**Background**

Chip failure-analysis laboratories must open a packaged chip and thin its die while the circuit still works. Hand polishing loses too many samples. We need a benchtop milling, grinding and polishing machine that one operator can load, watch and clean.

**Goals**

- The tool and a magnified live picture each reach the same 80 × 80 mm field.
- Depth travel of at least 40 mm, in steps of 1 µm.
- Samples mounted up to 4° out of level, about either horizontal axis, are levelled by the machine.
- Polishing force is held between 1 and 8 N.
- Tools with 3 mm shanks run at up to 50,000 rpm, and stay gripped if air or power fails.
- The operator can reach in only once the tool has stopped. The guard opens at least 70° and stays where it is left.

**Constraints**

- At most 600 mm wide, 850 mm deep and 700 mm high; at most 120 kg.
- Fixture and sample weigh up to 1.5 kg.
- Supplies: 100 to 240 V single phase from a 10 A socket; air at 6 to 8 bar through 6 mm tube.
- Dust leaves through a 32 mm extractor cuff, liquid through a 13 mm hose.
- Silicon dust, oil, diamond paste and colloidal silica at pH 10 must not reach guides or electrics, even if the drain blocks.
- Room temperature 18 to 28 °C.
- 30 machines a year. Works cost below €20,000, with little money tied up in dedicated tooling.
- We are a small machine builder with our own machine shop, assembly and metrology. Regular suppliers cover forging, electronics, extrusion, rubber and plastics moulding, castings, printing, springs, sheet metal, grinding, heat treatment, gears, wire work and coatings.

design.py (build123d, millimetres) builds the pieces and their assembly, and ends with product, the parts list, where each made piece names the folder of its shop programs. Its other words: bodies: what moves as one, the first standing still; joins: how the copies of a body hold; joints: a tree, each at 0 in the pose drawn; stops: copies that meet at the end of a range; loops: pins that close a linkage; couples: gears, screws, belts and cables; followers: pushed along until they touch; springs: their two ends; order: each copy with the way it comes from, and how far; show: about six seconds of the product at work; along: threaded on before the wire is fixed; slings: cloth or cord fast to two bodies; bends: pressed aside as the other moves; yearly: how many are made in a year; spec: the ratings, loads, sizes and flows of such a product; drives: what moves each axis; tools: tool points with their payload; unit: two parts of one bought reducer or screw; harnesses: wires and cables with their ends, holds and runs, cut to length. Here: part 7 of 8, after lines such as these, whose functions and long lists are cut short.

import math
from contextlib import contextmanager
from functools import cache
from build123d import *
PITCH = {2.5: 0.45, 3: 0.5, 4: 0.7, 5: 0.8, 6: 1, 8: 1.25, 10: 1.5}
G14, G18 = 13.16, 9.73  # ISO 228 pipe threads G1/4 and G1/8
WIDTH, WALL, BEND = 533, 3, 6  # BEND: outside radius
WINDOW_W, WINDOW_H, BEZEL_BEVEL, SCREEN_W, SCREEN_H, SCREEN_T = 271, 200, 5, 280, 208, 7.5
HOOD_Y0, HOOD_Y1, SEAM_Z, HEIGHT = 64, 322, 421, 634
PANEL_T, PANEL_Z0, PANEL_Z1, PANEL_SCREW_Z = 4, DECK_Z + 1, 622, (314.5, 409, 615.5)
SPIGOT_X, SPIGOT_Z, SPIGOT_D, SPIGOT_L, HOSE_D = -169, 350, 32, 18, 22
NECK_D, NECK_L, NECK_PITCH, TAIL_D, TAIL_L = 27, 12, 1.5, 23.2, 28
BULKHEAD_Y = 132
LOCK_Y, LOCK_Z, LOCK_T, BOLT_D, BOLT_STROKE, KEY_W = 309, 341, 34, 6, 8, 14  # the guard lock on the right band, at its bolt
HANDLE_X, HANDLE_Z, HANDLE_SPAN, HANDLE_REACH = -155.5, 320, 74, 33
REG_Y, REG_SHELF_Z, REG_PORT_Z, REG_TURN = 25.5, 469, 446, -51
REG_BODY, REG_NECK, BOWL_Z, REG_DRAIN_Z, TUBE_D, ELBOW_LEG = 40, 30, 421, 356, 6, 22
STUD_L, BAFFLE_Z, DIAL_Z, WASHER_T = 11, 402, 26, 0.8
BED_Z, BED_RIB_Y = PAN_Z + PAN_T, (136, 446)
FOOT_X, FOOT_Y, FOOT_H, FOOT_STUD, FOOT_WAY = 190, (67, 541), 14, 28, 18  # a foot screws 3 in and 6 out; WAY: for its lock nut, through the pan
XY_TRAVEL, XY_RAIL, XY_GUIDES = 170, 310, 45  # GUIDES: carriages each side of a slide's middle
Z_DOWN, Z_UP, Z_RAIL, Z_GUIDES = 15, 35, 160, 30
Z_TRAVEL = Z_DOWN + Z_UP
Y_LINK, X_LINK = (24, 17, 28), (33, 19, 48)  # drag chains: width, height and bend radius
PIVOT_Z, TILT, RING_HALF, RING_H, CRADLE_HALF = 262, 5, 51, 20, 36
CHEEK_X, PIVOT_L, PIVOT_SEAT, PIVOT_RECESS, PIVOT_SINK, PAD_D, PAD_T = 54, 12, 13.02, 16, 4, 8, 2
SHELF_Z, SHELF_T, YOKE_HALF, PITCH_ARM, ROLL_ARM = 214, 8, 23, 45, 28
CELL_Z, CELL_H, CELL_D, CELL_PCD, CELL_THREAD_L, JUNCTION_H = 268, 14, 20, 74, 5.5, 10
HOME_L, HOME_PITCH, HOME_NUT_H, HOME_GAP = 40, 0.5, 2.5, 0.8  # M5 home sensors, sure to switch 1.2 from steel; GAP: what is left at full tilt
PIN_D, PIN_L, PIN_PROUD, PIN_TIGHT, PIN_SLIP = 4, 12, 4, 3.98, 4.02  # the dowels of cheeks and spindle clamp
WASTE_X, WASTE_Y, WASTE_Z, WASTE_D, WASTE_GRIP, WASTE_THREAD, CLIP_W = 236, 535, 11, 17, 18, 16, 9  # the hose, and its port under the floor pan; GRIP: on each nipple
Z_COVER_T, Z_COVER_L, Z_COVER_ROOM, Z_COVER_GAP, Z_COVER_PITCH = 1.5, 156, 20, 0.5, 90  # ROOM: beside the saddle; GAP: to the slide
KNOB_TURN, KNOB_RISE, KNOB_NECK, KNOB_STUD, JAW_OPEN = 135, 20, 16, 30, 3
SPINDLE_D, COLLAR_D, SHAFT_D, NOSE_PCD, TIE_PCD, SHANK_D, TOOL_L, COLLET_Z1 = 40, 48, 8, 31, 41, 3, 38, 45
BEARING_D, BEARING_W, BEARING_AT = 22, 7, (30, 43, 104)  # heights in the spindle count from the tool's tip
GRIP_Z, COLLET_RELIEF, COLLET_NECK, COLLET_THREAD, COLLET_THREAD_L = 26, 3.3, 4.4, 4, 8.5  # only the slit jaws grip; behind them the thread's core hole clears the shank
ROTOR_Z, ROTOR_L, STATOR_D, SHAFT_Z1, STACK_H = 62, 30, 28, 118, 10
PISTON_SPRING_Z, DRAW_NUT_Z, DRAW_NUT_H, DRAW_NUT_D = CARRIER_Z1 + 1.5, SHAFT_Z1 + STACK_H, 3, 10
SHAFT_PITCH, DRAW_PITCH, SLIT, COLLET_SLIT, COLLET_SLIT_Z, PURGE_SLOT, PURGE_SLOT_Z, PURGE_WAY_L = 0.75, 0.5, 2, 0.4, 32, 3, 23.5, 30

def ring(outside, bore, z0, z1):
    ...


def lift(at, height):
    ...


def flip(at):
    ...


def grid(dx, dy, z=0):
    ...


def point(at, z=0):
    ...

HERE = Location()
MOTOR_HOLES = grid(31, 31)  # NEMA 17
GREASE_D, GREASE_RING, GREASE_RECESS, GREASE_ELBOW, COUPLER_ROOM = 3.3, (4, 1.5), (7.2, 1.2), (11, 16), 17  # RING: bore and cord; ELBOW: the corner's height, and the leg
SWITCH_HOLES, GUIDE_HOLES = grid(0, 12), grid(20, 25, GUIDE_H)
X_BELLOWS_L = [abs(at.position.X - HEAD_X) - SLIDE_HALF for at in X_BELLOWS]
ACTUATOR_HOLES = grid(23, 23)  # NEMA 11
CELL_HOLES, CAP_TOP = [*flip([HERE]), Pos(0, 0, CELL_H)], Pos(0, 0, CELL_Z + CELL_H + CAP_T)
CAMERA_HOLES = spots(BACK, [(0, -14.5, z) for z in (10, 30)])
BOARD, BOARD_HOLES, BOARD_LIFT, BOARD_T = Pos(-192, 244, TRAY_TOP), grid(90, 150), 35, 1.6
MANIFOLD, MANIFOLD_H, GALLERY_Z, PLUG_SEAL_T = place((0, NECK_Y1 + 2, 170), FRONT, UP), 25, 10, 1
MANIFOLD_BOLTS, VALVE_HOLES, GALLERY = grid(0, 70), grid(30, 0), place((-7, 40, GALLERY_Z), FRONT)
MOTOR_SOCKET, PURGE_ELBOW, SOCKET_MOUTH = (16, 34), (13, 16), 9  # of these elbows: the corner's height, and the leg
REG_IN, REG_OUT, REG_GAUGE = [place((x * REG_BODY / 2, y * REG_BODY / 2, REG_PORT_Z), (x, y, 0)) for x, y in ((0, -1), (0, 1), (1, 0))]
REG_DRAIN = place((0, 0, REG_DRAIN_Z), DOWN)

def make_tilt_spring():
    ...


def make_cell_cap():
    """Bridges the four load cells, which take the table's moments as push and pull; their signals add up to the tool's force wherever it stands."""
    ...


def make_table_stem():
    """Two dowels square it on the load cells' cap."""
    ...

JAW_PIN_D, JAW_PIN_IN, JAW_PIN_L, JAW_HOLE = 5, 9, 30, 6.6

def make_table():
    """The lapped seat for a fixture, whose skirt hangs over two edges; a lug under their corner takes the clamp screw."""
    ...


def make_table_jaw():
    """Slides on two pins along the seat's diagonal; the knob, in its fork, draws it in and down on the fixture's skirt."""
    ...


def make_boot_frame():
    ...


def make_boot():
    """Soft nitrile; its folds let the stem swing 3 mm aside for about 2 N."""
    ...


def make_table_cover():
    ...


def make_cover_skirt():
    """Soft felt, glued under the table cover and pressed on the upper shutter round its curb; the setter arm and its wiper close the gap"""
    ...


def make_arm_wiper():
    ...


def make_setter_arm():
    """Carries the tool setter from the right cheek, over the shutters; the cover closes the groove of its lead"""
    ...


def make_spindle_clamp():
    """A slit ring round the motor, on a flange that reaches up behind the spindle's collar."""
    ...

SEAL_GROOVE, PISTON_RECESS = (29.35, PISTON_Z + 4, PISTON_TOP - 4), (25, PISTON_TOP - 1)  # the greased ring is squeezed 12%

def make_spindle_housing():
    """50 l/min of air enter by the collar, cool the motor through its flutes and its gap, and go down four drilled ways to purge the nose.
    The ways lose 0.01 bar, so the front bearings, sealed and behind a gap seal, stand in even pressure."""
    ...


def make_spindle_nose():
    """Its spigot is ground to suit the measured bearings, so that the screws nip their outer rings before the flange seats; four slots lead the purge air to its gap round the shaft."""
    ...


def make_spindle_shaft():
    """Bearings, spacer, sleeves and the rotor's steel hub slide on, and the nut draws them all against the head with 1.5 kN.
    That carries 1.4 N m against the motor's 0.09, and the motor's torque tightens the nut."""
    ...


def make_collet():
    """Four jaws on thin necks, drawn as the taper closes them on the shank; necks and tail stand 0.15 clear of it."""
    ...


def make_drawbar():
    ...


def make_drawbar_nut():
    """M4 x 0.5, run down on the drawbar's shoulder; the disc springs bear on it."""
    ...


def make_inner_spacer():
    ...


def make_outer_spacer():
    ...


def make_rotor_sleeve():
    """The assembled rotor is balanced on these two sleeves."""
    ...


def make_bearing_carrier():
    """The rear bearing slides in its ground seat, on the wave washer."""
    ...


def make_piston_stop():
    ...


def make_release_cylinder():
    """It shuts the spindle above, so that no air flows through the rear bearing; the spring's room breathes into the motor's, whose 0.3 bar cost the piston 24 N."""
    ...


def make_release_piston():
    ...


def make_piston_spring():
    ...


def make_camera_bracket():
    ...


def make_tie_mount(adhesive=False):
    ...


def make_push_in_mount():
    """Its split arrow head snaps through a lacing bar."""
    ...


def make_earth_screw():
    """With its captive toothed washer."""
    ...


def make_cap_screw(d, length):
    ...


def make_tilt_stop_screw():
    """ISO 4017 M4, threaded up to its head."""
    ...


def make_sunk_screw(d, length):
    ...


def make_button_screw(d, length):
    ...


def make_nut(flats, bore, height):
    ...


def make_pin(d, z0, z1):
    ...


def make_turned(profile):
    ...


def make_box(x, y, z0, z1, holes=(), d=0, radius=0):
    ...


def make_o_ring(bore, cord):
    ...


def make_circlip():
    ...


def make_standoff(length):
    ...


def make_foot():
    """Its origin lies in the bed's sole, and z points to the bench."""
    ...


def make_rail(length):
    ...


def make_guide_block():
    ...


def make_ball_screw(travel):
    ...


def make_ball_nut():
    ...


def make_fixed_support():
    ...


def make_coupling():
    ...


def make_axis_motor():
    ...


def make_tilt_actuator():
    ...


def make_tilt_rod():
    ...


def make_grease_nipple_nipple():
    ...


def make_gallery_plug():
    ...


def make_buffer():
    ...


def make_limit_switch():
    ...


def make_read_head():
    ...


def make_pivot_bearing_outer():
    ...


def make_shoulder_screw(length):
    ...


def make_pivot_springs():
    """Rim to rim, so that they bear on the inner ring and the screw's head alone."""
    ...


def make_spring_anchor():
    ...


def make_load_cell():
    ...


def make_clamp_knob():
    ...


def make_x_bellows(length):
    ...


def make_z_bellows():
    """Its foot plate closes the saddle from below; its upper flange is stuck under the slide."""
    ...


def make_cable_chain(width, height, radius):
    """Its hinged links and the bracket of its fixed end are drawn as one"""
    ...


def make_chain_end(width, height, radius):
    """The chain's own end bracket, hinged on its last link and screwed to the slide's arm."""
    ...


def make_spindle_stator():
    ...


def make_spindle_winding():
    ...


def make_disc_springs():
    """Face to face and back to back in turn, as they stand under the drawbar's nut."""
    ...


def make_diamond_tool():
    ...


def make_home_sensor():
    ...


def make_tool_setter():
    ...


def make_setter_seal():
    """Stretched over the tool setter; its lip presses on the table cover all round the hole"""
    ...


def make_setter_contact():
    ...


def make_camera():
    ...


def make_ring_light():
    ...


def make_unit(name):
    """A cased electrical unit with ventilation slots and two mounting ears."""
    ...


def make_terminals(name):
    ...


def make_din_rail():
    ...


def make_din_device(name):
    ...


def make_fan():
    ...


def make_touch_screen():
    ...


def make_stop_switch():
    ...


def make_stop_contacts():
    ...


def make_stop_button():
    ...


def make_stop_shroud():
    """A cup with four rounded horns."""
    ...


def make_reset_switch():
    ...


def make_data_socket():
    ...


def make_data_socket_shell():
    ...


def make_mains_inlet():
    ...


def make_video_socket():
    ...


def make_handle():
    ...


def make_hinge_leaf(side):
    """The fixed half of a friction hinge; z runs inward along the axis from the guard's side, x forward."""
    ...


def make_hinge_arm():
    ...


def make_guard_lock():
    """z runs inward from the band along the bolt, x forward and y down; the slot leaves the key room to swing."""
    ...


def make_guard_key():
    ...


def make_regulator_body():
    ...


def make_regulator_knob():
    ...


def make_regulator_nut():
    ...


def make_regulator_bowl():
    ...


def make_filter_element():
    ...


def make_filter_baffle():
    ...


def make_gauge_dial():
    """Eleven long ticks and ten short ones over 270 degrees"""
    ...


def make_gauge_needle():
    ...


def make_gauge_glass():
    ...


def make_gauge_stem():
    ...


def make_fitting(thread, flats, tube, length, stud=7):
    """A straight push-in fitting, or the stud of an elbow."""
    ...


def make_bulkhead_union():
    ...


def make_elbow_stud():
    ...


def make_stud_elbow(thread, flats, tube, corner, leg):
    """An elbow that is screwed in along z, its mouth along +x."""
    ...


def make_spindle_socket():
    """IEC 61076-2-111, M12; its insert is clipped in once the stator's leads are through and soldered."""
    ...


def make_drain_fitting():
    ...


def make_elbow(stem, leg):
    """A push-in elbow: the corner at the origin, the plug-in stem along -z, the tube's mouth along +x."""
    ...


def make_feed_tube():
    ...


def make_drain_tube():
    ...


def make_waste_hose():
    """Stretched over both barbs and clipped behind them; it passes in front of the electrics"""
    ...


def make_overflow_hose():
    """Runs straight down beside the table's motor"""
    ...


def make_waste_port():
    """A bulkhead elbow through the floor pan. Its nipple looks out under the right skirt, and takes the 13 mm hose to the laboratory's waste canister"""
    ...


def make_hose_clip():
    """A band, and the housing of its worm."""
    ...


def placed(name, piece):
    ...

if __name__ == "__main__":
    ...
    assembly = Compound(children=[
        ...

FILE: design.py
        *placed("Tilt spring", make_tilt_spring()),  # Tilt spring
        *placed("Cell cap", make_cell_cap()),  # Cell cap
        *placed("Table stem", make_table_stem()),  # Table stem
        *placed("Table", make_table()),  # Table
        *placed("Table jaw", make_table_jaw()),  # Table jaw
        *placed("Boot frame", make_boot_frame()),  # Boot frame
        *placed("Boot", make_boot()),  # Boot
        *placed("Table cover", make_table_cover()),  # Table cover
        *placed("Cover skirt", make_cover_skirt()),  # Cover skirt
        *placed("Arm wiper", make_arm_wiper()),  # Arm wiper
        *placed("Setter arm", make_setter_arm()),  # Setter arm
        *placed("Spindle clamp", make_spindle_clamp()),  # Spindle clamp
        *placed("Spindle housing", make_spindle_housing()),  # Spindle housing
        *placed("Spindle nose", make_spindle_nose()),  # Spindle nose
        *placed("Spindle shaft", make_spindle_shaft()),  # Spindle shaft
        *placed("Collet", make_collet()),  # Collet
        *placed("Drawbar", make_drawbar()),  # Drawbar
        *placed("Drawbar nut", make_drawbar_nut()),  # Drawbar nut
        *placed("Inner spacer", make_inner_spacer()),  # Inner spacer
        *placed("Outer spacer", make_outer_spacer()),  # Outer spacer
        *placed("Rotor sleeve", make_rotor_sleeve()),  # Rotor sleeve
        *placed("Bearing carrier", make_bearing_carrier()),  # Bearing carrier
        *placed("Piston stop", make_piston_stop()),  # Piston stop
        *placed("Release cylinder", make_release_cylinder()),  # Release cylinder
        *placed("Release piston", make_release_piston()),  # Release piston
        *placed("Piston spring", make_piston_spring()),  # Piston spring
        *placed("Camera bracket", make_camera_bracket()),  # Camera bracket
        *placed("Foot", make_foot()),  # Foot
        *placed("Fan", make_fan()),  # Fan
        *placed("Dowel", make_pin(8, 0, 28)),  # Dowel
        *placed("Small dowel", make_pin(PIN_D, 0, PIN_L)),  # Small dowel
        *placed("Long rail", make_rail(XY_RAIL)),  # Long rail
        *placed("Short rail", make_rail(Z_RAIL)),  # Short rail
        *placed("Guide block", make_guide_block()),  # Guide block
        *placed("Long ball screw", make_ball_screw(XY_TRAVEL)),  # Long ball screw
        *placed("Short ball screw", make_ball_screw(Z_TRAVEL)),  # Short ball screw
        *placed("Ball nut", make_ball_nut()),  # Ball nut
        *placed("Grease nipple", make_grease_nipple_nipple()),  # Grease nipple
        *placed("Grease elbow", make_stud_elbow(6, 10, 4, *GREASE_ELBOW)),  # Grease elbow
        *placed("Grease seal", make_o_ring(*GREASE_RING)),  # Grease seal
        *placed("Fixed support", make_fixed_support()),  # Fixed support
        *placed("Fixed support sleeve", ring(12, 8, -27, 0)),  # Fixed support sleeve
        *placed("Lock nut", make_nut(14, 8, 6.5)),  # Lock nut
        *placed("End bearing outer", ring(19, 10.3, 0, 6)),  # End bearing outer
        *placed("End bearing inner", ring(10.2, 6, 0, 6)),  # End bearing inner
        *placed("Circlip", make_circlip()),  # Circlip
        *placed("Coupling", make_coupling()),  # Coupling
        *placed("Axis motor", make_axis_motor()),  # Axis motor
        *placed("Axis motor shaft", make_pin(5, -7.9, 24)),  # Axis motor shaft
        *placed("Buffer", make_buffer()),  # Buffer
        *placed("Limit switch", make_limit_switch()),  # Limit switch
        *placed("Glass scale", make_box(8, 76, 0, 2)),  # Glass scale
        *placed("Read head", make_read_head()),  # Read head
        *placed("Spring anchor", make_spring_anchor()),  # Spring anchor
        *placed("Cable chain", make_cable_chain(*Y_LINK)),  # Cable chain
        *placed("Cable chain end", make_chain_end(*Y_LINK)),  # Cable chain end
        *placed("Head chain", make_cable_chain(*X_LINK)),  # Head chain
        *placed("Head chain end", make_chain_end(*X_LINK)),  # Head chain end
        *placed("Tilt actuator", make_tilt_actuator()),  # Tilt actuator
        *placed("Tilt actuator rod", make_tilt_rod()),  # Tilt actuator rod
        *placed("Pivot bearing outer", make_pivot_bearing_outer()),  # Pivot bearing outer
        *placed("Pivot bearing inner", ring(8.2, 6, 0, 5)),  # Pivot bearing inner
        *placed("Pivot screw", make_shoulder_screw(PIVOT_L)),  # Pivot screw
        *placed("Pivot springs", make_pivot_springs()),  # Pivot springs
        *placed("Load cell", make_load_cell()),  # Load cell
        *placed("Cell junction", make_pin(CELL_D, 0, JUNCTION_H)),  # Cell junction
        *placed("Home sensor", make_home_sensor()),  # Home sensor
        *placed("Tilt stop screw", make_tilt_stop_screw()),  # Tilt stop screw
        *placed("Sensor nut", make_nut(7, 5, HOME_NUT_H)),  # Sensor nut
        *placed("Tool setter", make_tool_setter()),  # Tool setter
        *placed("Setter contact", make_setter_contact()),  # Setter contact
        *placed("Setter seal", make_setter_seal()),  # Setter seal
        *placed("Jaw pin", make_pin(JAW_PIN_D, 0, JAW_PIN_L)),  # Jaw pin
        *placed("Clamp knob", make_clamp_knob()),  # Clamp knob
        *placed("Clamp knob cap", make_pin(12, KNOB_NECK + 6, KNOB_NECK + 8.5)),  # Clamp knob cap
        *placed("Left bellows", make_x_bellows(X_BELLOWS_L[0])),  # Left bellows
        *placed("Right bellows", make_x_bellows(X_BELLOWS_L[1])),  # Right bellows
        *placed("Z bellows", make_z_bellows()),  # Z bellows
        *placed("Spindle bearing outer", ring(BEARING_D, 12.6, 0, BEARING_W)),  # Spindle bearing outer
        *placed("Spindle bearing inner", ring(12.5, SHAFT_D, 0, BEARING_W)),  # Spindle bearing inner
        *placed("Spindle stator", make_spindle_stator()),  # Spindle stator
        *placed("Spindle winding", make_spindle_winding()),  # Spindle winding
        *placed("Spindle rotor", ring(13.4, SHAFT_D + 0.02, ROTOR_Z, ROTOR_Z + ROTOR_L)),  # Spindle rotor
        *placed("Spindle nut", make_nut(10.5, SHAFT_D, 5)),  # Spindle nut
        *placed("Wave washer", ring(21.6, 16.5, 0, 1)),  # Wave washer
        *placed("Disc springs", make_disc_springs()),  # Disc springs
        *placed("Piston seal", make_o_ring(SEAL_GROOVE[0], 1.5)),  # Piston seal
        *placed("Diamond tool", make_diamond_tool()),  # Diamond tool
        *placed("Camera", make_camera()),  # Camera
        *placed("Ring light", make_ring_light()),  # Ring light
        *placed("Drive supply", make_unit("Drive supply")),  # Drive supply
        *placed("Drive supply terminals", make_terminals("Drive supply")),  # Drive supply terminals
        *placed("Control supply", make_unit("Control supply")),  # Control supply
        *placed("Control supply terminals", make_terminals("Control supply")),  # Control supply terminals
        *placed("Spindle drive", make_unit("Spindle drive")),  # Spindle drive
        *placed("Mains filter", make_unit("Mains filter")),  # Mains filter
        *placed("Computer", make_unit("Computer")),  # Computer
        *placed("Stepper driver", make_unit("Stepper driver")),  # Stepper driver
        *placed("DIN rail", make_din_rail()),  # DIN rail
        *placed("Breaker", make_din_device("Breaker")),  # Breaker
        *placed("Contactor", make_din_device("Contactor")),  # Contactor
        *placed("Safety relay", make_din_device("Safety relay")),  # Safety relay
        *placed("Guard timer", make_din_device("Guard timer")),  # Guard timer
        *placed("Spindle fuse", make_din_device("Spindle fuse")),  # Spindle fuse
        *placed("Driver fuse", make_din_device("Driver fuse")),  # Driver fuse
        *placed("Terminal", make_din_device("Terminal")),  # Terminal
        *placed("Earth terminal", make_din_device("Earth terminal")),  # Earth terminal
        *placed("Earth screw", make_earth_screw()),  # Earth screw
        *placed("Tie mount", make_tie_mount()),  # Tie mount
        *placed("Push-in mount", make_push_in_mount()),  # Push-in mount
        *placed("Adhesive mount", make_tie_mount(adhesive=True)),  # Adhesive mount
        *placed("Standoff", make_standoff(BOARD_LIFT)),  # Standoff
        *placed("Cover standoff", make_standoff(Z_COVER_ROOM)),  # Cover standoff
        *placed("Air valve", make_box(38, 15, 0, 25, VALVE_HOLES, 3.4, 1.5)),  # Air valve
        *placed("Pressure switch", make_turned([(0, -5), (5, -5), (5, 0), (16, 0), (16, 28, 2), (0, 28)])),  # Pressure switch
        *placed("Gallery plug", make_gallery_plug()),  # Gallery plug
        *placed("Plug seal", ring(10, 6.2, 0, PLUG_SEAL_T)),  # Plug seal
        *placed("Fitting M5 for 4", make_fitting(5, 10, 4, 16, 4)),  # Fitting M5 for 4
        *placed("Fitting M5 for 6", make_fitting(5, 12, 6, 17, 4)),  # Fitting M5 for 6
        *placed("Purge elbow", make_stud_elbow(5, 10, 4, *PURGE_ELBOW)),  # Purge elbow
        *placed("Spindle socket", make_spindle_socket()),  # Spindle socket
        *placed("Touch screen", make_touch_screen()),  # Touch screen
        *placed("Touch screen glass", make_box(246, 180, SCREEN_T - 1, SCREEN_T)),  # Touch screen glass
        *placed("Stop shroud", make_stop_shroud()),  # Stop shroud
        *placed("Stop switch", make_stop_switch()),  # Stop switch
        *placed("Stop button", make_stop_button()),  # Stop button
        *placed("Stop contacts", make_stop_contacts()),  # Stop contacts
        *placed("Reset switch", make_reset_switch()),  # Reset switch
        *placed("Reset button", make_pin(16, -4, 2)),  # Reset button
        *placed("Data socket", make_data_socket()),  # Data socket
        *placed("Data socket shell", make_data_socket_shell()),  # Data socket shell
        *placed("Socket nut", make_nut(26, 22, 4)),  # Socket nut
        *placed("Mains inlet", make_mains_inlet()),  # Mains inlet
        *placed("Video socket", make_video_socket()),  # Video socket
        *placed("Bulkhead union", make_bulkhead_union()),  # Bulkhead union
        *placed("Union nut", make_nut(17, 14, 4)),  # Union nut
        *placed("Rating plate", make_box(77, 52, 0, 0.2, radius=2)),  # Rating plate
        *placed("Warning plate", make_box(50, 11, 0, 0.2)),  # Warning plate
        *placed("Guard lock", make_guard_lock()),  # Guard lock
        *placed("Guard lock bolt", make_pin(BOLT_D, BOLT_STROKE, 3 * BOLT_STROKE)),  # Guard lock bolt
        *placed("Guard key", make_guard_key()),  # Guard key
        *placed("Left hinge leaf", make_hinge_leaf(-1)),  # Left hinge leaf
        *placed("Right hinge leaf", make_hinge_leaf(1)),  # Right hinge leaf
        *placed("Hinge arm", make_hinge_arm()),  # Hinge arm
        *placed("Handle", make_handle()),  # Handle
        *placed("Handle ferrule", ring(12, 4.3, 0, 4)),  # Handle ferrule
        *placed("Handle washer", ring(9, 4.3, 0, 1)),  # Handle washer
        *placed("Spigot nut", make_nut(34, 27, 6)),  # Spigot nut
        *placed("Suction hose", ring(HOSE_D + 6, HOSE_D, HOOD_Y0 - BULKHEAD_Y - 6, -12)),  # Suction hose
        *placed("Regulator body", make_regulator_body()),  # Regulator body
        *placed("Regulator knob", make_regulator_knob()),  # Regulator knob
        *placed("Regulator bowl", make_regulator_bowl()),  # Regulator bowl
        *placed("Filter element", make_filter_element()),  # Filter element
        *placed("Filter baffle", make_filter_baffle()),  # Filter baffle
        *placed("Regulator nut", make_regulator_nut()),  # Regulator nut
        *placed("Gauge stem", make_gauge_stem()),  # Gauge stem
        *placed("Gauge case", make_turned([(0, 14), (10, 14), (10, 7), (42, 7, 2), (42, DIAL_Z + 3), (40, DIAL_Z + 3), (40, DIAL_Z), (0, DIAL_Z)])),  # Gauge case
        *placed("Gauge glass", make_gauge_glass()),  # Gauge glass
        *placed("Gauge dial", make_gauge_dial()),  # Gauge dial
        *placed("Gauge needle", make_gauge_needle()),  # Gauge needle
        *placed("Elbow stud", make_elbow_stud()),  # Elbow stud
        *placed("Regulator elbow", make_elbow(12, ELBOW_LEG)),  # Regulator elbow
        *placed("Drain fitting", make_drain_fitting()),  # Drain fitting
        *placed("Drain collar", make_turned([(TUBE_D + 0.1, 20), (8, 20), (8, 24), (13, 24), (13, 26), (TUBE_D + 0.1, 26)])),  # Drain collar
        *placed("Plug-in elbow", make_elbow(19, ELBOW_LEG)),  # Plug-in elbow
        *placed("Drain tube", make_drain_tube()),  # Drain tube
        *placed("Feed tube", make_feed_tube()),  # Feed tube
        *placed("Waste hose", make_waste_hose()),  # Waste hose
        *placed("Overflow hose", make_overflow_hose()),  # Overflow hose
        *placed("Waste port", make_waste_port()),  # Waste port
        *placed("Waste port nut", make_nut(20, WASTE_THREAD, 5)),  # Waste port nut
        *placed("Hose clip", make_hose_clip()),  # Hose clip
        *placed("Button screw M3x6", make_button_screw(3, 6)),  # Button screw M3x6
        *placed("Button screw M4x6", make_button_screw(4, 6)),  # Button screw M4x6
        *placed("Button screw M4x8", make_button_screw(4, 8)),  # Button screw M4x8
        *placed("Button screw M4x10", make_button_screw(4, 10)),  # Button screw M4x10
        *placed("Button screw M4x16", make_button_screw(4, 16)),  # Button screw M4x16
        *placed("Cap screw M2.5x12", make_cap_screw(2.5, 12)),  # Cap screw M2.5x12
        *placed("Cap screw M3x8", make_cap_screw(3, 8)),  # Cap screw M3x8
        *placed("Cap screw M3x10", make_cap_screw(3, 10)),  # Cap screw M3x10
        *placed("Cap screw M3x12", make_cap_screw(3, 12)),  # Cap screw M3x12
        *placed("Cap screw M3x16", make_cap_screw(3, 16)),  # Cap screw M3x16
        *placed("Cap screw M3x20", make_cap_screw(3, 20)),  # Cap screw M3x20
        *placed("Cap screw M3x30", make_cap_screw(3, 30)),  # Cap screw M3x30
        *placed("Cap screw M3x55", make_cap_screw(3, 55)),  # Cap screw M3x55
        *placed("Cap screw M4x8", make_cap_screw(4, 8)),  # Cap screw M4x8
        *placed("Cap screw M4x10", make_cap_screw(4, 10)),  # Cap screw M4x10
        *placed("Cap screw M4x12", make_cap_screw(4, 12)),  # Cap screw M4x12
        *placed("Cap screw M4x16", make_cap_screw(4, 16)),  # Cap screw M4x16
        *placed("Cap screw M4x18", make_cap_screw(4, 18)),  # Cap screw M4x18
        *placed("Cap screw M4x20", make_cap_screw(4, 20)),  # Cap screw M4x20
        *placed("Cap screw M4x25", make_cap_screw(4, 25)),  # Cap screw M4x25
        *placed("Cap screw M4x30", make_cap_screw(4, 30)),  # Cap screw M4x30
        *placed("Cap screw M4x35", make_cap_screw(4, 35)),  # Cap screw M4x35
        *placed("Cap screw M4x40", make_cap_screw(4, 40)),  # Cap screw M4x40
        *placed("Cap screw M5x12", make_cap_screw(5, 12)),  # Cap screw M5x12
        *placed("Cap screw M5x16", make_cap_screw(5, 16)),  # Cap screw M5x16
        *placed("Cap screw M5x20", make_cap_screw(5, 20)),  # Cap screw M5x20
        *placed("Cap screw M6x20", make_cap_screw(6, 20)),  # Cap screw M6x20
        *placed("Cap screw M8x30", make_cap_screw(8, 30)),  # Cap screw M8x30
        *placed("Nut M4", make_nut(7, 4, 3.2)),  # Nut M4
        *placed("Washer M4", ring(9, 4.3, 0, WASHER_T)),  # Washer M4
        *placed("Nut M8", make_nut(13, 8, 6.8)),  # Nut M8
        *placed("Sunk screw M3x8", make_sunk_screw(3, 8)),  # Sunk screw M3x8
        *placed("Sunk screw M3x10", make_sunk_screw(3, 10)),  # Sunk screw M3x10
        *placed("Sunk screw M3x12", make_sunk_screw(3, 12)),  # Sunk screw M3x12
        *placed("Sunk screw M3x16", make_sunk_screw(3, 16)),  # Sunk screw M3x16
        *placed("Sunk screw M3x20", make_sunk_screw(3, 20)),  # Sunk screw M3x20
        *placed("Sunk screw M3x25", make_sunk_screw(3, 25)),  # Sunk screw M3x25
        *placed("Sunk screw M4x10", make_sunk_screw(4, 10)),  # Sunk screw M4x10
        *placed("Sunk screw M5x12", make_sunk_screw(5, 12)),  # Sunk screw M5x12
        *placed("Sunk screw M5x16", make_sunk_screw(5, 16)),  # Sunk screw M5x16
    ])


# ---------------------------------------------------------------- product
def made(name, material, finish, **more):
    return {name: {"folder": name.lower().replace(" ", "_"), "material": material, "finish": finish, **more}}


def bought(name, what, material=None, finish=None, grams=None, **more):
    given = {"material": material, "finish": finish, "grams": grams}
    return {name: {"bought": what, **{key: value for key, value in given.items() if value}, **more}}


def threads(at, d, depth, male=False, pitch=None):
    return [{"male": male, "d": d, "pitch": pitch or PITCH[d], "from": list(a.position), "to": list(b.position)} for a, b in zip(at, lift(at, -depth))]


def joint(name, kind, on, moves, at, axis, **more):
    return {"name": name, "type": kind, "on": on, "moves": moves, "at": point(at), "axis": list(axis), **more}


SHEET, PLATE, STAINLESS, HARD = "aluminium 5052-H32", "aluminium 6061-T6", "stainless steel 303", "stainless steel 440C"
BLACK, DARK, SILVER, STEEL = "#2b2c30 paint", "#232428 anodised", "aluminium", "stainless steel"
RAIL = "profile rail, miniature 15, with two preloaded carriages, 4.61 kN"
BALL_SCREW = "ball screw and preloaded nut 10 x 2, ground, 2.4 kN"
SUPPORT = "fixed screw support FK8, flange 43, pilot 28"
MOTOR = "NEMA 17 stepper motor 42 x 40 with encoder, 0.42 N m, 1.7 A"
ACTUATOR = "NEMA 11 captive linear stepper actuator, lead 0.635, stroke 12.7, 90 N, 1 A"
SPINDLE_BEARING = "sealed hybrid ceramic angular contact bearing 708-2RZ, 8 x 22 x 7, greased for life"
END_BEARING = "sealed ball bearing 626-2RS, 6 x 19 x 6, 2.3 kN"
PIVOT_BEARING = "sealed flanged ball bearing F686-2RS, 6 x 13 x 5, flange 15, 1.08 kN"
SPINDLE_MOTOR = "frameless brushless motor 28 x 30, 48 V 280 W, 60000 rpm, fluted for air cooling, with thermistor"
X_WAY_COVER = "flat bellows 128 x 10, 14 folds, 40 to 235 long"
TOOL_SETTER = "tool setter 14 with carbide contact 8, repeats to 1 micron, 0.5 N, NC 24 V"
DRIVE_SUPPLY, CONTROL_SUPPLY = "edge-mounted switching supply 48 V 750 W, 15.7 A", "edge-mounted switching supply 24 V 150 W, 6.5 A"
STAR_KNOB = "star knob 25 with cap, M5 x 30 stud"
MONITOR = "open-frame touch screen 12.1 inch, 24 V 12 W"
STOP_SWITCH = "emergency stop button 22 mm, twist release"
RESET_SWITCH = "momentary push button 22 mm, 1 NO, 24 V"
GUARD_LOCK_UNIT = "safety door switch with guard locking 1000 N, locked by spring, 24 V 4 W to release, 2 NC when shut and locked"
HINGE = "concealed torque hinge 0.8 N m"
FILTER = "filter-regulator G1/4, 5 micron, 0.5 to 8.5 bar"
GAUGE = "pressure gauge 40, back entry G1/8, 10 bar"
DATA_SOCKET = "round USB panel feed-through M22 x 1"
ELBOW, DRAIN = "push-in elbow G1/4 for 6 mm tube", "push-in fitting G1/8 for 6 mm tube"
JAW_TURNS = round(360 * JAW_OPEN * math.cos(math.radians(KNOB_RISE)) / PITCH[5])
PITCH_STROKE, ROLL_STROKE = (round(arm * math.tan(math.radians(TILT)), 1) for arm in (PITCH_ARM, ROLL_ARM))
AXES = [("y", "Long ball screw-1"), ("x", "Long ball screw-2"), ("z", "Short ball screw-1")]

product = {
    "name": "Precision sample milling and polishing machine",
    "yearly": 30,
    "pieces": {
        **made("Bed", "cast iron GJL-300", "grey paint"),
        **made("Bridge", "cast iron GJL-300", "grey paint"),
        **made("Floor pan", "steel DC01", BLACK),
        **made("Nose plate", "steel DC01", BLACK),
        **made("Post", PLATE, SILVER),
        **made("Runner", PLATE, SILVER),
        **made("Drip tray", SHEET, DARK),
        **made("Tray corner", PLATE, DARK),
        **made("Tray outlet", PLATE, DARK),
        **made("Overflow pipe", PLATE, DARK),
        **made("Tray curb", "PA12", "black plastic"),
        **made("Lower shutter", SHEET, DARK),
        **made("Upper shutter", SHEET, DARK),
        **made("Shutter curb", "PTFE slideway liner", "dark grey plastic"),
        **made("Upper curb", SHEET, DARK),
        **made("Shutter track", "acetal (POM)", "black plastic"),
        **made("Left shutter track", "acetal (POM)", "black plastic"),
        **made("Shutter lever", "acetal (POM)", "white plastic"),
        **made("Way hood", "steel DC01", BLACK),
        **made("Z way cover", SHEET, DARK),
        **made("Lacing bar", PLATE, SILVER),
        **made("Base wrap", SHEET, BLACK),
        **made("Left base side", SHEET, BLACK),
        **made("Right base side", SHEET, BLACK),
        **made("Service hatch", SHEET, BLACK),
        **made("Shell lug", PLATE, BLACK),
        **made("Left ledge", SHEET, BLACK),
        **made("Right ledge", SHEET, BLACK),
        **made("Connector frame", SHEET, BLACK),
        **made("Connector panel", "steel DC01", BLACK),
        **made("Deck", SHEET, BLACK),
        **made("Screen bezel", PLATE, BLACK),
        **made("Screen gasket", "foam", "black rubber"),
        **made("Left band", PLATE, BLACK),
        **made("Right band", PLATE, BLACK),
        **made("Hood wrap", SHEET, BLACK),
        **made("Left hood side", PLATE, BLACK),
        **made("Right hood side", PLATE, BLACK),
        **made("Jamb", PLATE, DARK),
        **made("Rear panel", SHEET, BLACK),
        **made("Raised centre", PLATE, BLACK),
        **made("Vacuum spigot", "acetal (POM)", "black plastic", threads=threads([Pos(0, 0, -PANEL_T)], NECK_D, NECK_L - PANEL_T, True, NECK_PITCH)),
        **made("Bulkhead", SHEET, BLACK),
        **made("Regulator bracket", "steel DC01", "zinc steel"),
        **made("Guard front", "acrylic", "clear"),
        **made("Left guard side", "acrylic", "clear"),
        **made("Right guard side", "acrylic", "clear"),
        **made("Hinge plate", "steel DC01", BLACK),
        **made("Hinge block", PLATE, DARK),
        **made("Power tray", SHEET, SILVER),
        **made("Control tray", SHEET, SILVER),
        **made("Motion board", "FR4", "green plastic"),
        **made("Air manifold", PLATE, SILVER),
        **made("Motor bracket", PLATE, SILVER),
        **made("End block", PLATE, DARK),
        **made("Nut housing", PLATE, SILVER),
        **made("Y carriage", PLATE, SILVER),
        **made("Saddle", PLATE, DARK),
        **made("Z slide", PLATE, DARK),
        **made("X chain arm", SHEET, SILVER),
        **made("Y chain arm", PLATE, SILVER),
        **made("Read head bracket", PLATE, SILVER),
        **made("Balance spring", "spring steel", "spring steel"),
        **made("Cheek", PLATE, SILVER),
        **made("Shelf", PLATE, SILVER),
        **made("Gimbal ring", PLATE, SILVER),
        **made("Yoke", PLATE, SILVER),
        **made("Cradle", PLATE, SILVER),
        **made("Thrust pad", "tool steel O1", "ground steel"),
        **made("Tilt spring", "spring steel", "spring steel"),
        **made("Cell cap", PLATE, SILVER),
        **made("Table stem", PLATE, DARK),
        **made("Table", STAINLESS, STEEL),
        **made("Table jaw", STAINLESS, STEEL),
        **made("Boot frame", SHEET, DARK),
        **made("Boot", "rubber NBR", "#4a4a4e plastic"),
        **made("Table cover", SHEET, DARK),
        **made("Cover skirt", "felt", "grey felt"),
        **made("Arm wiper", "felt", "grey felt"),
        **made("Setter arm", PLATE, DARK),
        **made("Spindle clamp", PLATE, DARK),
        **made("Spindle housing", STAINLESS, "blackened steel"),
        **made("Spindle nose", STAINLESS, "blackened steel"),
        **made("Spindle shaft", HARD, "ground steel"),
        **made("Collet", HARD, "ground steel", threads=threads([Pos(0, 0, COLLET_Z1)], COLLET_THREAD, COLLET_THREAD_L)),
        **made("Drawbar", "stainless steel 17-4PH", STEEL, threads=threads([Pos(0, 0, TOOL_L + 5.8)], COLLET_THREAD, 5.8, True) + threads([Pos(0, 0, DRAW_NUT_Z + DRAW_NUT_H)], 4, 2.1, True, DRAW_PITCH)),
        **made("Drawbar nut", "stainless steel 17-4PH", STEEL, threads=threads([Pos(0, 0, DRAW_NUT_H)], 4, DRAW_NUT_H, pitch=DRAW_PITCH)),
        **made("Inner spacer", HARD, "ground steel"),
        **made("Outer spacer", HARD, "ground steel"),
        **made("Rotor sleeve", STAINLESS, STEEL),
        **made("Bearing carrier", STAINLESS, STEEL),
        **made("Piston stop", STAINLESS, STEEL),
        **made("Release cylinder", STAINLESS, STEEL),
        **made("Release piston", "brass C360", "brass"),
        **made("Piston spring", "spring steel", "spring steel"),
        **made("Camera bracket", PLATE, DARK),
        **bought("Foot", "rubber levelling foot 40 x 14 with hexagon, M8 x 28 stud", "rubber on steel", "black rubber", 50, threads=threads([Pos(0, 0, BED_Z - FOOT_H)], 8, FOOT_STUD, True)),
        **bought("Fan", "axial fan 80 x 80 x 25, 24 V 2 W, 64 m3/h", "PBT", "black plastic", 85),
        **bought("Dowel", "ISO2338 8x28"),
        **bought("Small dowel", "ISO2338 4x12"),
        **bought("Long rail", RAIL, "bearing steel", "ground steel", 330),
        **bought("Short rail", RAIL, "bearing steel", "ground steel", 170),
        **bought("Guide block", RAIL, "bearing steel", "ground steel", 59, threads=threads(GUIDE_HOLES, 3, 4)),
        **bought("Long ball screw", BALL_SCREW, "bearing steel", "bright steel", 140, threads=threads([Pos(0, 0, -25)], 8, 10, True, 1)),
        **bought("Short ball screw", BALL_SCREW, "bearing steel", "bright steel", 72, threads=threads([Pos(0, 0, -25)], 8, 10, True, 1)),
        **bought("Ball nut", BALL_SCREW, "bearing steel", "grey steel", 49),
        **bought("Grease nipple", "grease nipple M6, DIN 71412 A, straight", "zinc steel", "zinc steel", 3.1, threads=threads([HERE], 6, 5.5, True)),
        **bought("Grease elbow", "swivel push-in elbow M6 for 4 mm grease line, 80 bar", "brass", "nickel", 8, threads=threads([HERE], 6, 4, True)),
        **bought("Grease seal", "ORING 4x1.5"),
        **bought("Fixed support", SUPPORT, "steel", "blackened steel", 125),
        **bought("Fixed support sleeve", SUPPORT, "bearing steel", "ground steel", 14),
        **bought("Lock nut", "bearing lock nut M8 x 1", "steel", "blackened steel", 6, threads=threads([Pos(0, 0, 6.5)], 8, 6.5, pitch=1)),
        **bought("End bearing outer", END_BEARING, "bearing steel", "ground steel", 6),
        **bought("End bearing inner", END_BEARING, "bearing steel", "ground steel", 2.4),
        **bought("Circlip", "DIN6799 5"),
        **bought("Coupling", "bellows coupling 1 N m, 20 x 28, clamp hubs, bores 5 and 6", "aluminium", SILVER, 16),
        **bought("Axis motor", MOTOR, "laminated steel", "black paint", 330, threads=threads(MOTOR_HOLES, 3, 4.5)),
        **bought("Axis motor shaft", MOTOR, STAINLESS, "ground steel", 5),
        **bought("Buffer", "polyurethane buffer 8 x 12, M3 stud", "rubber PU", "black rubber", 1, threads=threads([HERE], 3, 6, True)),
        **bought("Limit switch", "flat inductive limit switch 20 x 10 x 7, 24 V PNP NC", "PBT", "yellow plastic", 5),
        **bought("Glass scale", "glass scale 76 long, 20 micron pitch", "glass", "clear", 3),
        **bought("Read head", "optical read head 0.1 micron, 5 V 0.5 W", "zinc", "grey paint", 20),
        **bought("Spring anchor", "spring anchor M4 x 18", STAINLESS, STEEL, 3, threads=threads([HERE], 4, 8, True)),
        **bought("Cable chain", "drag chain 13 x 16 inside, R 28, travel 170, with end brackets", "PA6-GF30", "black plastic", 46),

        **bought("Cable chain end", "drag chain 13 x 16 inside, R 28, travel 170, with end brackets", "PA6-GF30", "black plastic", 4),
        **bought("Head chain", "drag chain 15 x 25 inside, R 48, travel 170, with end brackets", "PA6-GF30", "black plastic", 84),
        **bought("Head chain end", "drag chain 15 x 25 inside, R 48, travel 170, with end brackets", "PA6-GF30", "black plastic", 6),
        **bought("Tilt actuator", ACTUATOR, "laminated steel", "black paint", 175, threads=threads(ACTUATOR_HOLES, 2.5, 4.5)),
        **bought("Tilt actuator rod", ACTUATOR, HARD, "ground steel", 6),
        **bought("Pivot bearing outer", PIVOT_BEARING, "bearing steel", "ground steel", 1.8),
        **bought("Pivot bearing inner", PIVOT_BEARING, "bearing steel", "ground steel", 0.9),
        **bought("Lower shutter pin", "self-clinching flush-head pin 4 x 22", STAINLESS, STEEL, 2.2),
        **bought("Upper shutter pin", "self-clinching flush-head pin 4 x 25", STAINLESS, STEEL, 2.5),
        **bought("Lever screw", "shoulder screw 4 x 6, M3, 12.9", "alloy steel 12.9", "blackened steel", 1.7, threads=threads([Pos(0, 0, -1.5)], 3, 5.5, True)),
        **bought("Lever washer", "NYLON M4"),
        **bought("Pivot screw", "precision shoulder screw 6 x 12, M5, small head", STAINLESS, STEEL, 5, threads=threads([HERE], 5, 8, True)),
        **bought("Pivot springs", "pair of disc springs DIN 2093 C 12.5, 12.5 x 6.2 x 0.35, free length 1.6, 100 N", "spring steel", "blackened steel", 0.5),
        **bought("Load cell", "miniature tension and compression load cell 200 N, 20 x 14, M4, 1 mV/V matched, 1400 ohms, 0.01 mm at full load, safe to 400 N", "stainless steel 17-4PH", STEEL, 24, threads=threads(CELL_HOLES, 4, CELL_THREAD_L)),
        **bought("Cell junction", "summing junction for four load cells, 20 x 10, with lead", "PBT", "black plastic", 4),
        **bought("Home sensor", "inductive sensor M5 x 0.5 x 40, range 1.5, 24 V PNP NC", STAINLESS, STEEL, 5, threads=threads([HERE], 5, HOME_L - 2, True, HOME_PITCH)),
        **bought("Tilt stop screw", "ISO4017 M4x40", finish=STEEL),
        **bought("Sensor nut", "sensor nut M5 x 0.5", "brass", "nickel", 0.5, threads=threads([Pos(0, 0, HOME_NUT_H)], 5, HOME_NUT_H, pitch=HOME_PITCH)),
        **bought("Tool setter", TOOL_SETTER, STAINLESS, "blackened steel", 28, threads=threads(flip([HERE]), 3, 8)),
        **bought("Setter contact", TOOL_SETTER, "carbide", "bright steel", 3),
        **bought("Setter seal", "V-ring VA-14, fitted height 4.5", "rubber NBR", "black rubber", 0.6),
        **bought("Jaw pin", "hardened stainless dowel pin ISO 8734 5 x 30", HARD, "ground steel", 4.6),
        **bought("Clamp knob", STAR_KNOB, "PA6 on steel", "black plastic", 9, threads=threads([HERE], 5, KNOB_STUD, True)),
        **bought("Clamp knob cap", STAR_KNOB, "PA6", "red plastic", 0.4),
        **bought("Left bellows", X_WAY_COVER, "rubber coated fabric", "black rubber", 55, flexible=True),
        **bought("Right bellows", X_WAY_COVER, "rubber coated fabric", "black rubber", 55, flexible=True),
        **bought("Z bellows", "flat bellows 170 x 10, 4 folds, 14 to 70 long, with foot plate and adhesive flange", "rubber coated fabric", "black rubber", 50, flexible=True),
        **bought("Spindle bearing outer", SPINDLE_BEARING, "bearing steel", "ground steel", 8),
        **bought("Spindle bearing inner", SPINDLE_BEARING, "bearing steel", "ground steel", 3),
        **bought("Spindle stator", SPINDLE_MOTOR, "laminated steel", "grey steel", 52),
        **bought("Spindle winding", SPINDLE_MOTOR, "copper", "copper", 38),
        **bought("Spindle rotor", SPINDLE_MOTOR, "sleeved magnet on a steel hub", "blackened steel", 20),
        **bought("Spindle nut", "balanced spindle nut M8 x 0.75", "steel", "blackened steel", 2, threads=threads([Pos(0, 0, 5)], 8, 5, pitch=SHAFT_PITCH)),
        **bought("Wave washer", "bearing preload wave washer 21.6 x 16.5, 25 N at 1 mm", "spring steel", "spring steel", 0.4),
        **bought("Disc springs", "stack of 18 disc springs DIN 2093 B 10, 10 x 5.2 x 0.4, bores ground, free length 12.6, 150 N", "spring steel", "blackened steel", 3.2),
        **bought("Piston seal", "ORING 29x1.5"),
        **bought("Diamond tool", "diamond grinding tool 3 mm, shank 3 x 38", "steel", "bright steel", 2.1),
        **bought("Camera", "USB colour camera 29 x 29 with macro lens, 5 V 2.5 W", "aluminium", "black paint", 140, threads=threads(CAMERA_HOLES, 3, 4.5)),
        **bought("Ring light", "LED ring light 50 x 29, 24 V 3 W", "aluminium", "black paint", 35),
        **bought("Drive supply", DRIVE_SUPPLY, "aluminium", SILVER, 1400),
        **bought("Drive supply terminals", DRIVE_SUPPLY, "PA6", "black plastic", 20),
        **bought("Control supply", CONTROL_SUPPLY, "aluminium", SILVER, 480),
        **bought("Control supply terminals", CONTROL_SUPPLY, "PA6", "black plastic", 25),
        **bought("Spindle drive", "sensorless brushless spindle drive 48 V 8 A, 15 A peak, with thermistor input", "aluminium", "blue paint", 600),
        **bought("Mains filter", "mains filter 250 V 6 A", "steel", "zinc steel", 130),
        **bought("Computer", "fanless box computer 24 V 25 W", "aluminium", "dark grey paint", 850),
        **bought("Stepper driver", "microstepping driver 48 V 2.2 A", "aluminium", "black paint", 100),
        **bought("DIN rail", "DIN rail TH 35-7.5, 174 long", "steel", "zinc steel", 61),
        **bought("Breaker", "circuit breaker 1P+N 6 A, 230 V", "PA6", "white plastic", 120),
        **bought("Contactor", "mini contactor 9 A for DIN rail, 2 NO and 2 NC mirror contacts, 24 V coil", "PA6", "grey plastic", 230),
        **bought("Safety relay", "two-channel stop and guard monitoring relay with monitored reset, 24 V 2 W", "PA6", "yellow plastic", 190),
        **bought("Guard timer", "safe on-delay timer relay for guard release, set to 15 s, 24 V 2 W", "PA6", "yellow plastic", 170),
        **bought("Spindle fuse", "fuse terminal 4 mm2 with ceramic fuse 5 x 20, T8 A, 125 V DC", "PA6", "black plastic", 16),
        **bought("Driver fuse", "fuse terminal 4 mm2 with ceramic fuse 5 x 20, T3.15 A, 125 V DC", "PA6", "black plastic", 16),
        **bought("Terminal", "two-pole distribution terminal 2.5 mm2, one feed and three loads", "PA6", "grey plastic", 22),
        **bought("Earth terminal", "six-wire earth terminal 2.5 mm2", "PA6", "#8fb52a plastic", 16),
        **bought("Earth screw", "earthing screw M4 x 6 with captive toothed washer", "steel", "zinc steel", 2, threads=threads([HERE], 4, 4.5, True)),
        **bought("Tie mount", "cable tie mount 14 x 9 for an M3 screw", "PA6", "white plastic", 0.5),
        **bought("Push-in mount", "push-in cable tie mount 14 x 9 for a 4.8 hole in 3 mm", "PA6", "white plastic", 0.6),
        **bought("Adhesive mount", "self-adhesive cable tie mount 19 x 19", "PA6", "white plastic", 1),
        **bought("Standoff", "hexagon standoff M3 x 35, male and female", "brass", "brass", 7.7, threads=threads([HERE], 3, 5, True) + threads([Pos(0, 0, BOARD_LIFT)], 3, 6)),
        **bought("Cover standoff", "hexagon standoff M3 x 20, male and female", "brass", "brass", 4.4, threads=threads([HERE], 3, 5, True) + threads([Pos(0, 0, Z_COVER_ROOM)], 3, 6)),
        **bought("Air valve", "3/2 solenoid valve 15 mm, normally closed, 24 V 2.5 W, 10 bar", "PA6", "black plastic", 38),
        **bought("Pressure switch", "pressure switch M5, set to 5.5 bar, 24 V", "brass", "brass", 25, threads=threads([HERE], 5, 5, True)),
        **bought("Gallery plug", "screw plug M6 with collar and hexagon socket", "brass", "nickel", 3, threads=threads([HERE], 6, 6.5, True)),
        **bought("Plug seal", "soft copper sealing ring DIN 7603 A 6 x 10 x 1", "copper", "copper", 0.4),
        **bought("Fitting M5 for 4", "push-in fitting M5 for 4 mm tube", "brass", "nickel", 5, threads=threads([HERE], 5, 4, True)),
        **bought("Fitting M5 for 6", "push-in fitting M5 for 6 mm tube", "brass", "nickel", 7, threads=threads([HERE], 5, 4, True)),
        **bought("Purge elbow", "swivel push-in elbow M5 for 4 mm tube, with restrictor", "brass", "nickel", 8, threads=threads([HERE], 5, 4, True)),
        **bought("Spindle socket", "angled swivel motor socket M12 power, 5 pins, 63 V 12 A, M8 stud", "brass", "nickel", 22, threads=threads([HERE], 8, 4, True)),
        **bought("Touch screen", MONITOR, "steel", "#565c66 plastic", 1100),
        **bought("Touch screen glass", MONITOR, "glass", "#6f7a90 plastic", 110),
        **bought("Stop shroud", "shroud for a 22 mm stop button", "PA6", "black plastic", 22),
        **bought("Stop switch", STOP_SWITCH, "PA6", "black plastic", 25, threads=threads([HERE], 22, 14, True, 1.5)),
        **bought("Stop button", STOP_SWITCH, "PA6", "red plastic", 10),
        **bought("Stop contacts", "contact block 2 NC 24 V with fixing ring M22 x 1.5", "PA6", "grey plastic", 30, threads=threads([Pos(0, 0, -WALL)], 22, 9, pitch=1.5)),
        **bought("Reset switch", RESET_SWITCH, "PA6", "black plastic", 16, threads=threads([HERE], 22, 14, True, 1)),
        **bought("Reset button", RESET_SWITCH, "PA6", "blue plastic", 1.5),
        **bought("Data socket", DATA_SOCKET, "PBT", "black plastic", 14, threads=threads([HERE], 22, 12, True, 1)),
        **bought("Data socket shell", DATA_SOCKET, "steel", "nickel", 5),
        **bought("Socket nut", "panel nut M22 x 1", "brass", "nickel", 7, threads=threads([Pos(0, 0, 4)], 22, 4, pitch=1)),
        **bought("Mains inlet", "power entry module IEC 60320 C14, rocker switch, fuse T6.3 A, 250 V", "PA6", "black plastic", 28),
        **bought("Video socket", "D-sub 15 video socket", "PBT", "#4a3f9a plastic", 7),
        **bought("Bulkhead union", "push-in bulkhead union M14 x 1 for 6 mm tube", "brass", "nickel", 28, threads=threads([HERE], 14, 14, True, 1)),
        **bought("Union nut", "panel nut M14 x 1", "brass", "nickel", 3, threads=threads([Pos(0, 0, 4)], 14, 4, pitch=1)),
        **bought("Rating plate", "adhesive rating plate 77 x 52", "PET", "white plastic", 1),
        **bought("Warning plate", "adhesive warning plate 50 x 11", "PET", "orange plastic", 0.1),
        **bought("Guard lock", GUARD_LOCK_UNIT, "PBT", "black plastic", 200),
        **bought("Guard lock bolt", GUARD_LOCK_UNIT, STAINLESS, STEEL, 4),
        **bought("Guard key", "flat key for a safety door switch", STAINLESS, STEEL, 24),
        **bought("Left hinge leaf", HINGE, "zinc", "black paint", 20),
        **bought("Right hinge leaf", HINGE, "zinc", "black paint", 20),
        **bought("Hinge arm", HINGE, "steel", "blackened steel", 15),
        **bought("Handle", "bow handle 8 mm, 74 centres, M4", "aluminium", "black paint", 16, threads=threads(flip(grid(HANDLE_SPAN, 0, 4)), 4, 9)),
        **bought("Handle ferrule", "handle ferrule 12 x 4", "aluminium", SILVER, 1),
        **bought("Handle washer", "nylon washer 4.3 x 9 x 1", "PA6", "white plastic", 0.1),
        **bought("Spigot nut", "back nut M27 x 1.5", "PA6", "black plastic", 3, threads=threads([Pos(0, 0, 6)], 27, 6, pitch=1.5)),
        **bought("Suction hose", "suction hose 22 x 3", "rubber NBR", "black rubber", 20),
        **bought("Regulator body", FILTER, "aluminium A380", "#e6e2d3 paint", 150, threads=threads([REG_IN, REG_OUT], G14, 9, pitch=1.337) + threads([REG_GAUGE], G18, 8, pitch=0.907) + threads([Pos(0, 0, REG_SHELF_Z + 6)], REG_NECK, 8, True, 1.5) + threads([Pos(0, 0, BOWL_Z + 6)], 35, 6, pitch=1.5) + threads([Pos(0, 0, BOWL_Z)], 8, 8, True)),
        **bought("Regulator knob", FILTER, "acetal (POM)", "#7c868c plastic", 20),
        **bought("Regulator bowl", FILTER, "PC", "clear", 22, threads=threads([Pos(0, 0, BOWL_Z + 6)], 35, 6, True, 1.5) + threads([REG_DRAIN], G18, 8, pitch=0.907)),
        **bought("Filter element", FILTER, "HDPE", "#e3cf55 plastic", 4, threads=threads([Pos(0, 0, BOWL_Z)], 8, 9)),
        **bought("Filter baffle", FILTER, "acetal (POM)", "#7fc4e8 plastic", 4),
        **bought("Regulator nut", "flanged panel nut M30 x 1.5", "acetal (POM)", "#8a969d plastic", 4, threads=threads([Pos(0, 0, 5)], REG_NECK, 5, pitch=1.5)),
        **bought("Gauge stem", GAUGE, "brass", "brass", 12, threads=threads([HERE], G18, 7, True, 0.907)),
        **bought("Gauge case", GAUGE, "steel", "black paint", 45),
        **bought("Gauge glass", GAUGE, "PC", "clear", 5),
        **bought("Gauge dial", GAUGE, "aluminium", "white paint", 2.4),
        **bought("Gauge needle", GAUGE, "aluminium", "black paint", 0.1),
        **bought("Elbow stud", ELBOW, "brass", "nickel", 14, threads=threads([HERE], G14, 7, True, 1.337)),
        **bought("Regulator elbow", ELBOW, "PBT", "black plastic", 4),
        **bought("Drain fitting", DRAIN, "brass", "nickel", 18, threads=threads([HERE], G18, 7, True, 0.907)),
        **bought("Drain collar", DRAIN, "acetal (POM)", "#2c55c4 plastic", 0.3),
        **bought("Plug-in elbow", "plug-in elbow 6 mm", "PBT", "#44474a plastic", 4),
        **bought("Drain tube", "polyurethane drain tube 6 x 4", "TPU", "black plastic", 1, tube=TUBE_D),
        **bought("Feed tube", "polyurethane air tube 6 x 4", "TPU", "black plastic", 7, tube=TUBE_D),
        **bought("Waste hose", "nitrile hose 17 x 13", "rubber NBR", "black rubber", 28, tube=WASTE_D),
        **bought("Overflow hose", "nitrile hose 17 x 13", "rubber NBR", "black rubber", 19, tube=WASTE_D),
        **bought("Waste port", "bulkhead hose elbow M16 x 1.5 for 13 mm hose", "PP", "black plastic", 5, threads=threads([Pos(0, 0, 9)], WASTE_THREAD, 9, True, 1.5)),
        **bought("Waste port nut", "back nut M16 x 1.5", "PA6", "black plastic", 1, threads=threads([Pos(0, 0, 5)], WASTE_THREAD, 5, pitch=1.5)),
        **bought("Hose clip", "worm drive hose clip DIN 3017, 12 to 20 x 9", "stainless steel 304", STEEL, 10),
        **bought("Button screw M3x6", "ISO7380 M3x6", finish=STEEL),
        **bought("Button screw M4x6", "ISO7380 M4x6", finish=STEEL),
        **bought("Button screw M4x8", "ISO7380 M4x8", finish=STEEL),
        **bought("Button screw M4x10", "ISO7380 M4x10", finish=STEEL),
        **bought("Button screw M4x16", "ISO7380 M4x16", finish=STEEL),
        **bought("Cap screw M2.5x12", "ISO4762 M2.5x12", finish=STEEL),
        **bought("Cap screw M3x8", "ISO4762 M3x8", finish=STEEL),
        **bought("Cap screw M3x10", "ISO4762 M3x10", finish=STEEL),
        **bought("Cap screw M3x12", "ISO4762 M3x12", finish=STEEL),
        **bought("Cap screw M3x16", "ISO4762 M3x16", finish=STEEL),
        **bought("Cap screw M3x20", "ISO4762 M3x20", finish=STEEL),
        **bought("Cap screw M3x30", "ISO4762 M3x30", finish=STEEL),
        **bought("Cap screw M3x55", "ISO4762 M3x55", finish=STEEL),
        **bought("Cap screw M4x8", "ISO4762 M4x8", finish=STEEL),
        **bought("Cap screw M4x10", "ISO4762 M4x10", finish=STEEL),
        **bought("Cap screw M4x12", "ISO4762 M4x12", finish=STEEL),
        **bought("Cap screw M4x16", "ISO4762 M4x16", finish=STEEL),
        **bought("Cap screw M4x18", "ISO4762 M4x18", finish=STEEL),
        **bought("Cap screw M4x20", "ISO4762 M4x20", finish=STEEL),
        **bought("Cap screw M4x25", "ISO4762 M4x25", finish=STEEL),
        **bought("Cap screw M4x30", "ISO4762 M4x30", finish=STEEL),
        **bought("Cap screw M4x35", "ISO4762 M4x35", finish=STEEL),
        **bought("Cap screw M4x40", "ISO4762 M4x40", finish=STEEL),
        **bought("Cap screw M5x12", "ISO4762 M5x12", finish=STEEL),
        **bought("Cap screw M5x16", "ISO4762 M5x16", finish=STEEL),
        **bought("Cap screw M5x20", "ISO4762 M5x20", finish=STEEL),
        **bought("Cap screw M6x20", "ISO4762 M6x20", finish=STEEL),
        **bought("Cap screw M8x30", "ISO4762 M8x30", finish=STEEL),
        **bought("Nut M4", "ISO4032 M4", finish=STEEL),
        **bought("Washer M4", "ISO7089 M4", finish=STEEL),
        **bought("Nut M8", "ISO4032 M8", finish=STEEL),
        **bought("Sunk screw M3x8", "ISO10642 M3x8", finish=STEEL),
        **bought("Sunk screw M3x10", "ISO10642 M3x10", finish=STEEL),
        **bought("Sunk screw M3x12", "ISO10642 M3x12", finish=STEEL),
        **bought("Sunk screw M3x16", "ISO10642 M3x16", finish=STEEL),
        **bought("Sunk screw M3x20", "ISO10642 M3x20", finish=STEEL),
        **bought("Sunk screw M3x25", "ISO10642 M3x25", finish=STEEL),
        **bought("Sunk screw M4x10", "ISO10642 M4x10", finish=STEEL),
        **bought("Sunk screw M5x12", "ISO10642 M5x12", finish=STEEL),
        **bought("Sunk screw M5x16", "ISO10642 M5x16", finish=STEEL),
    },
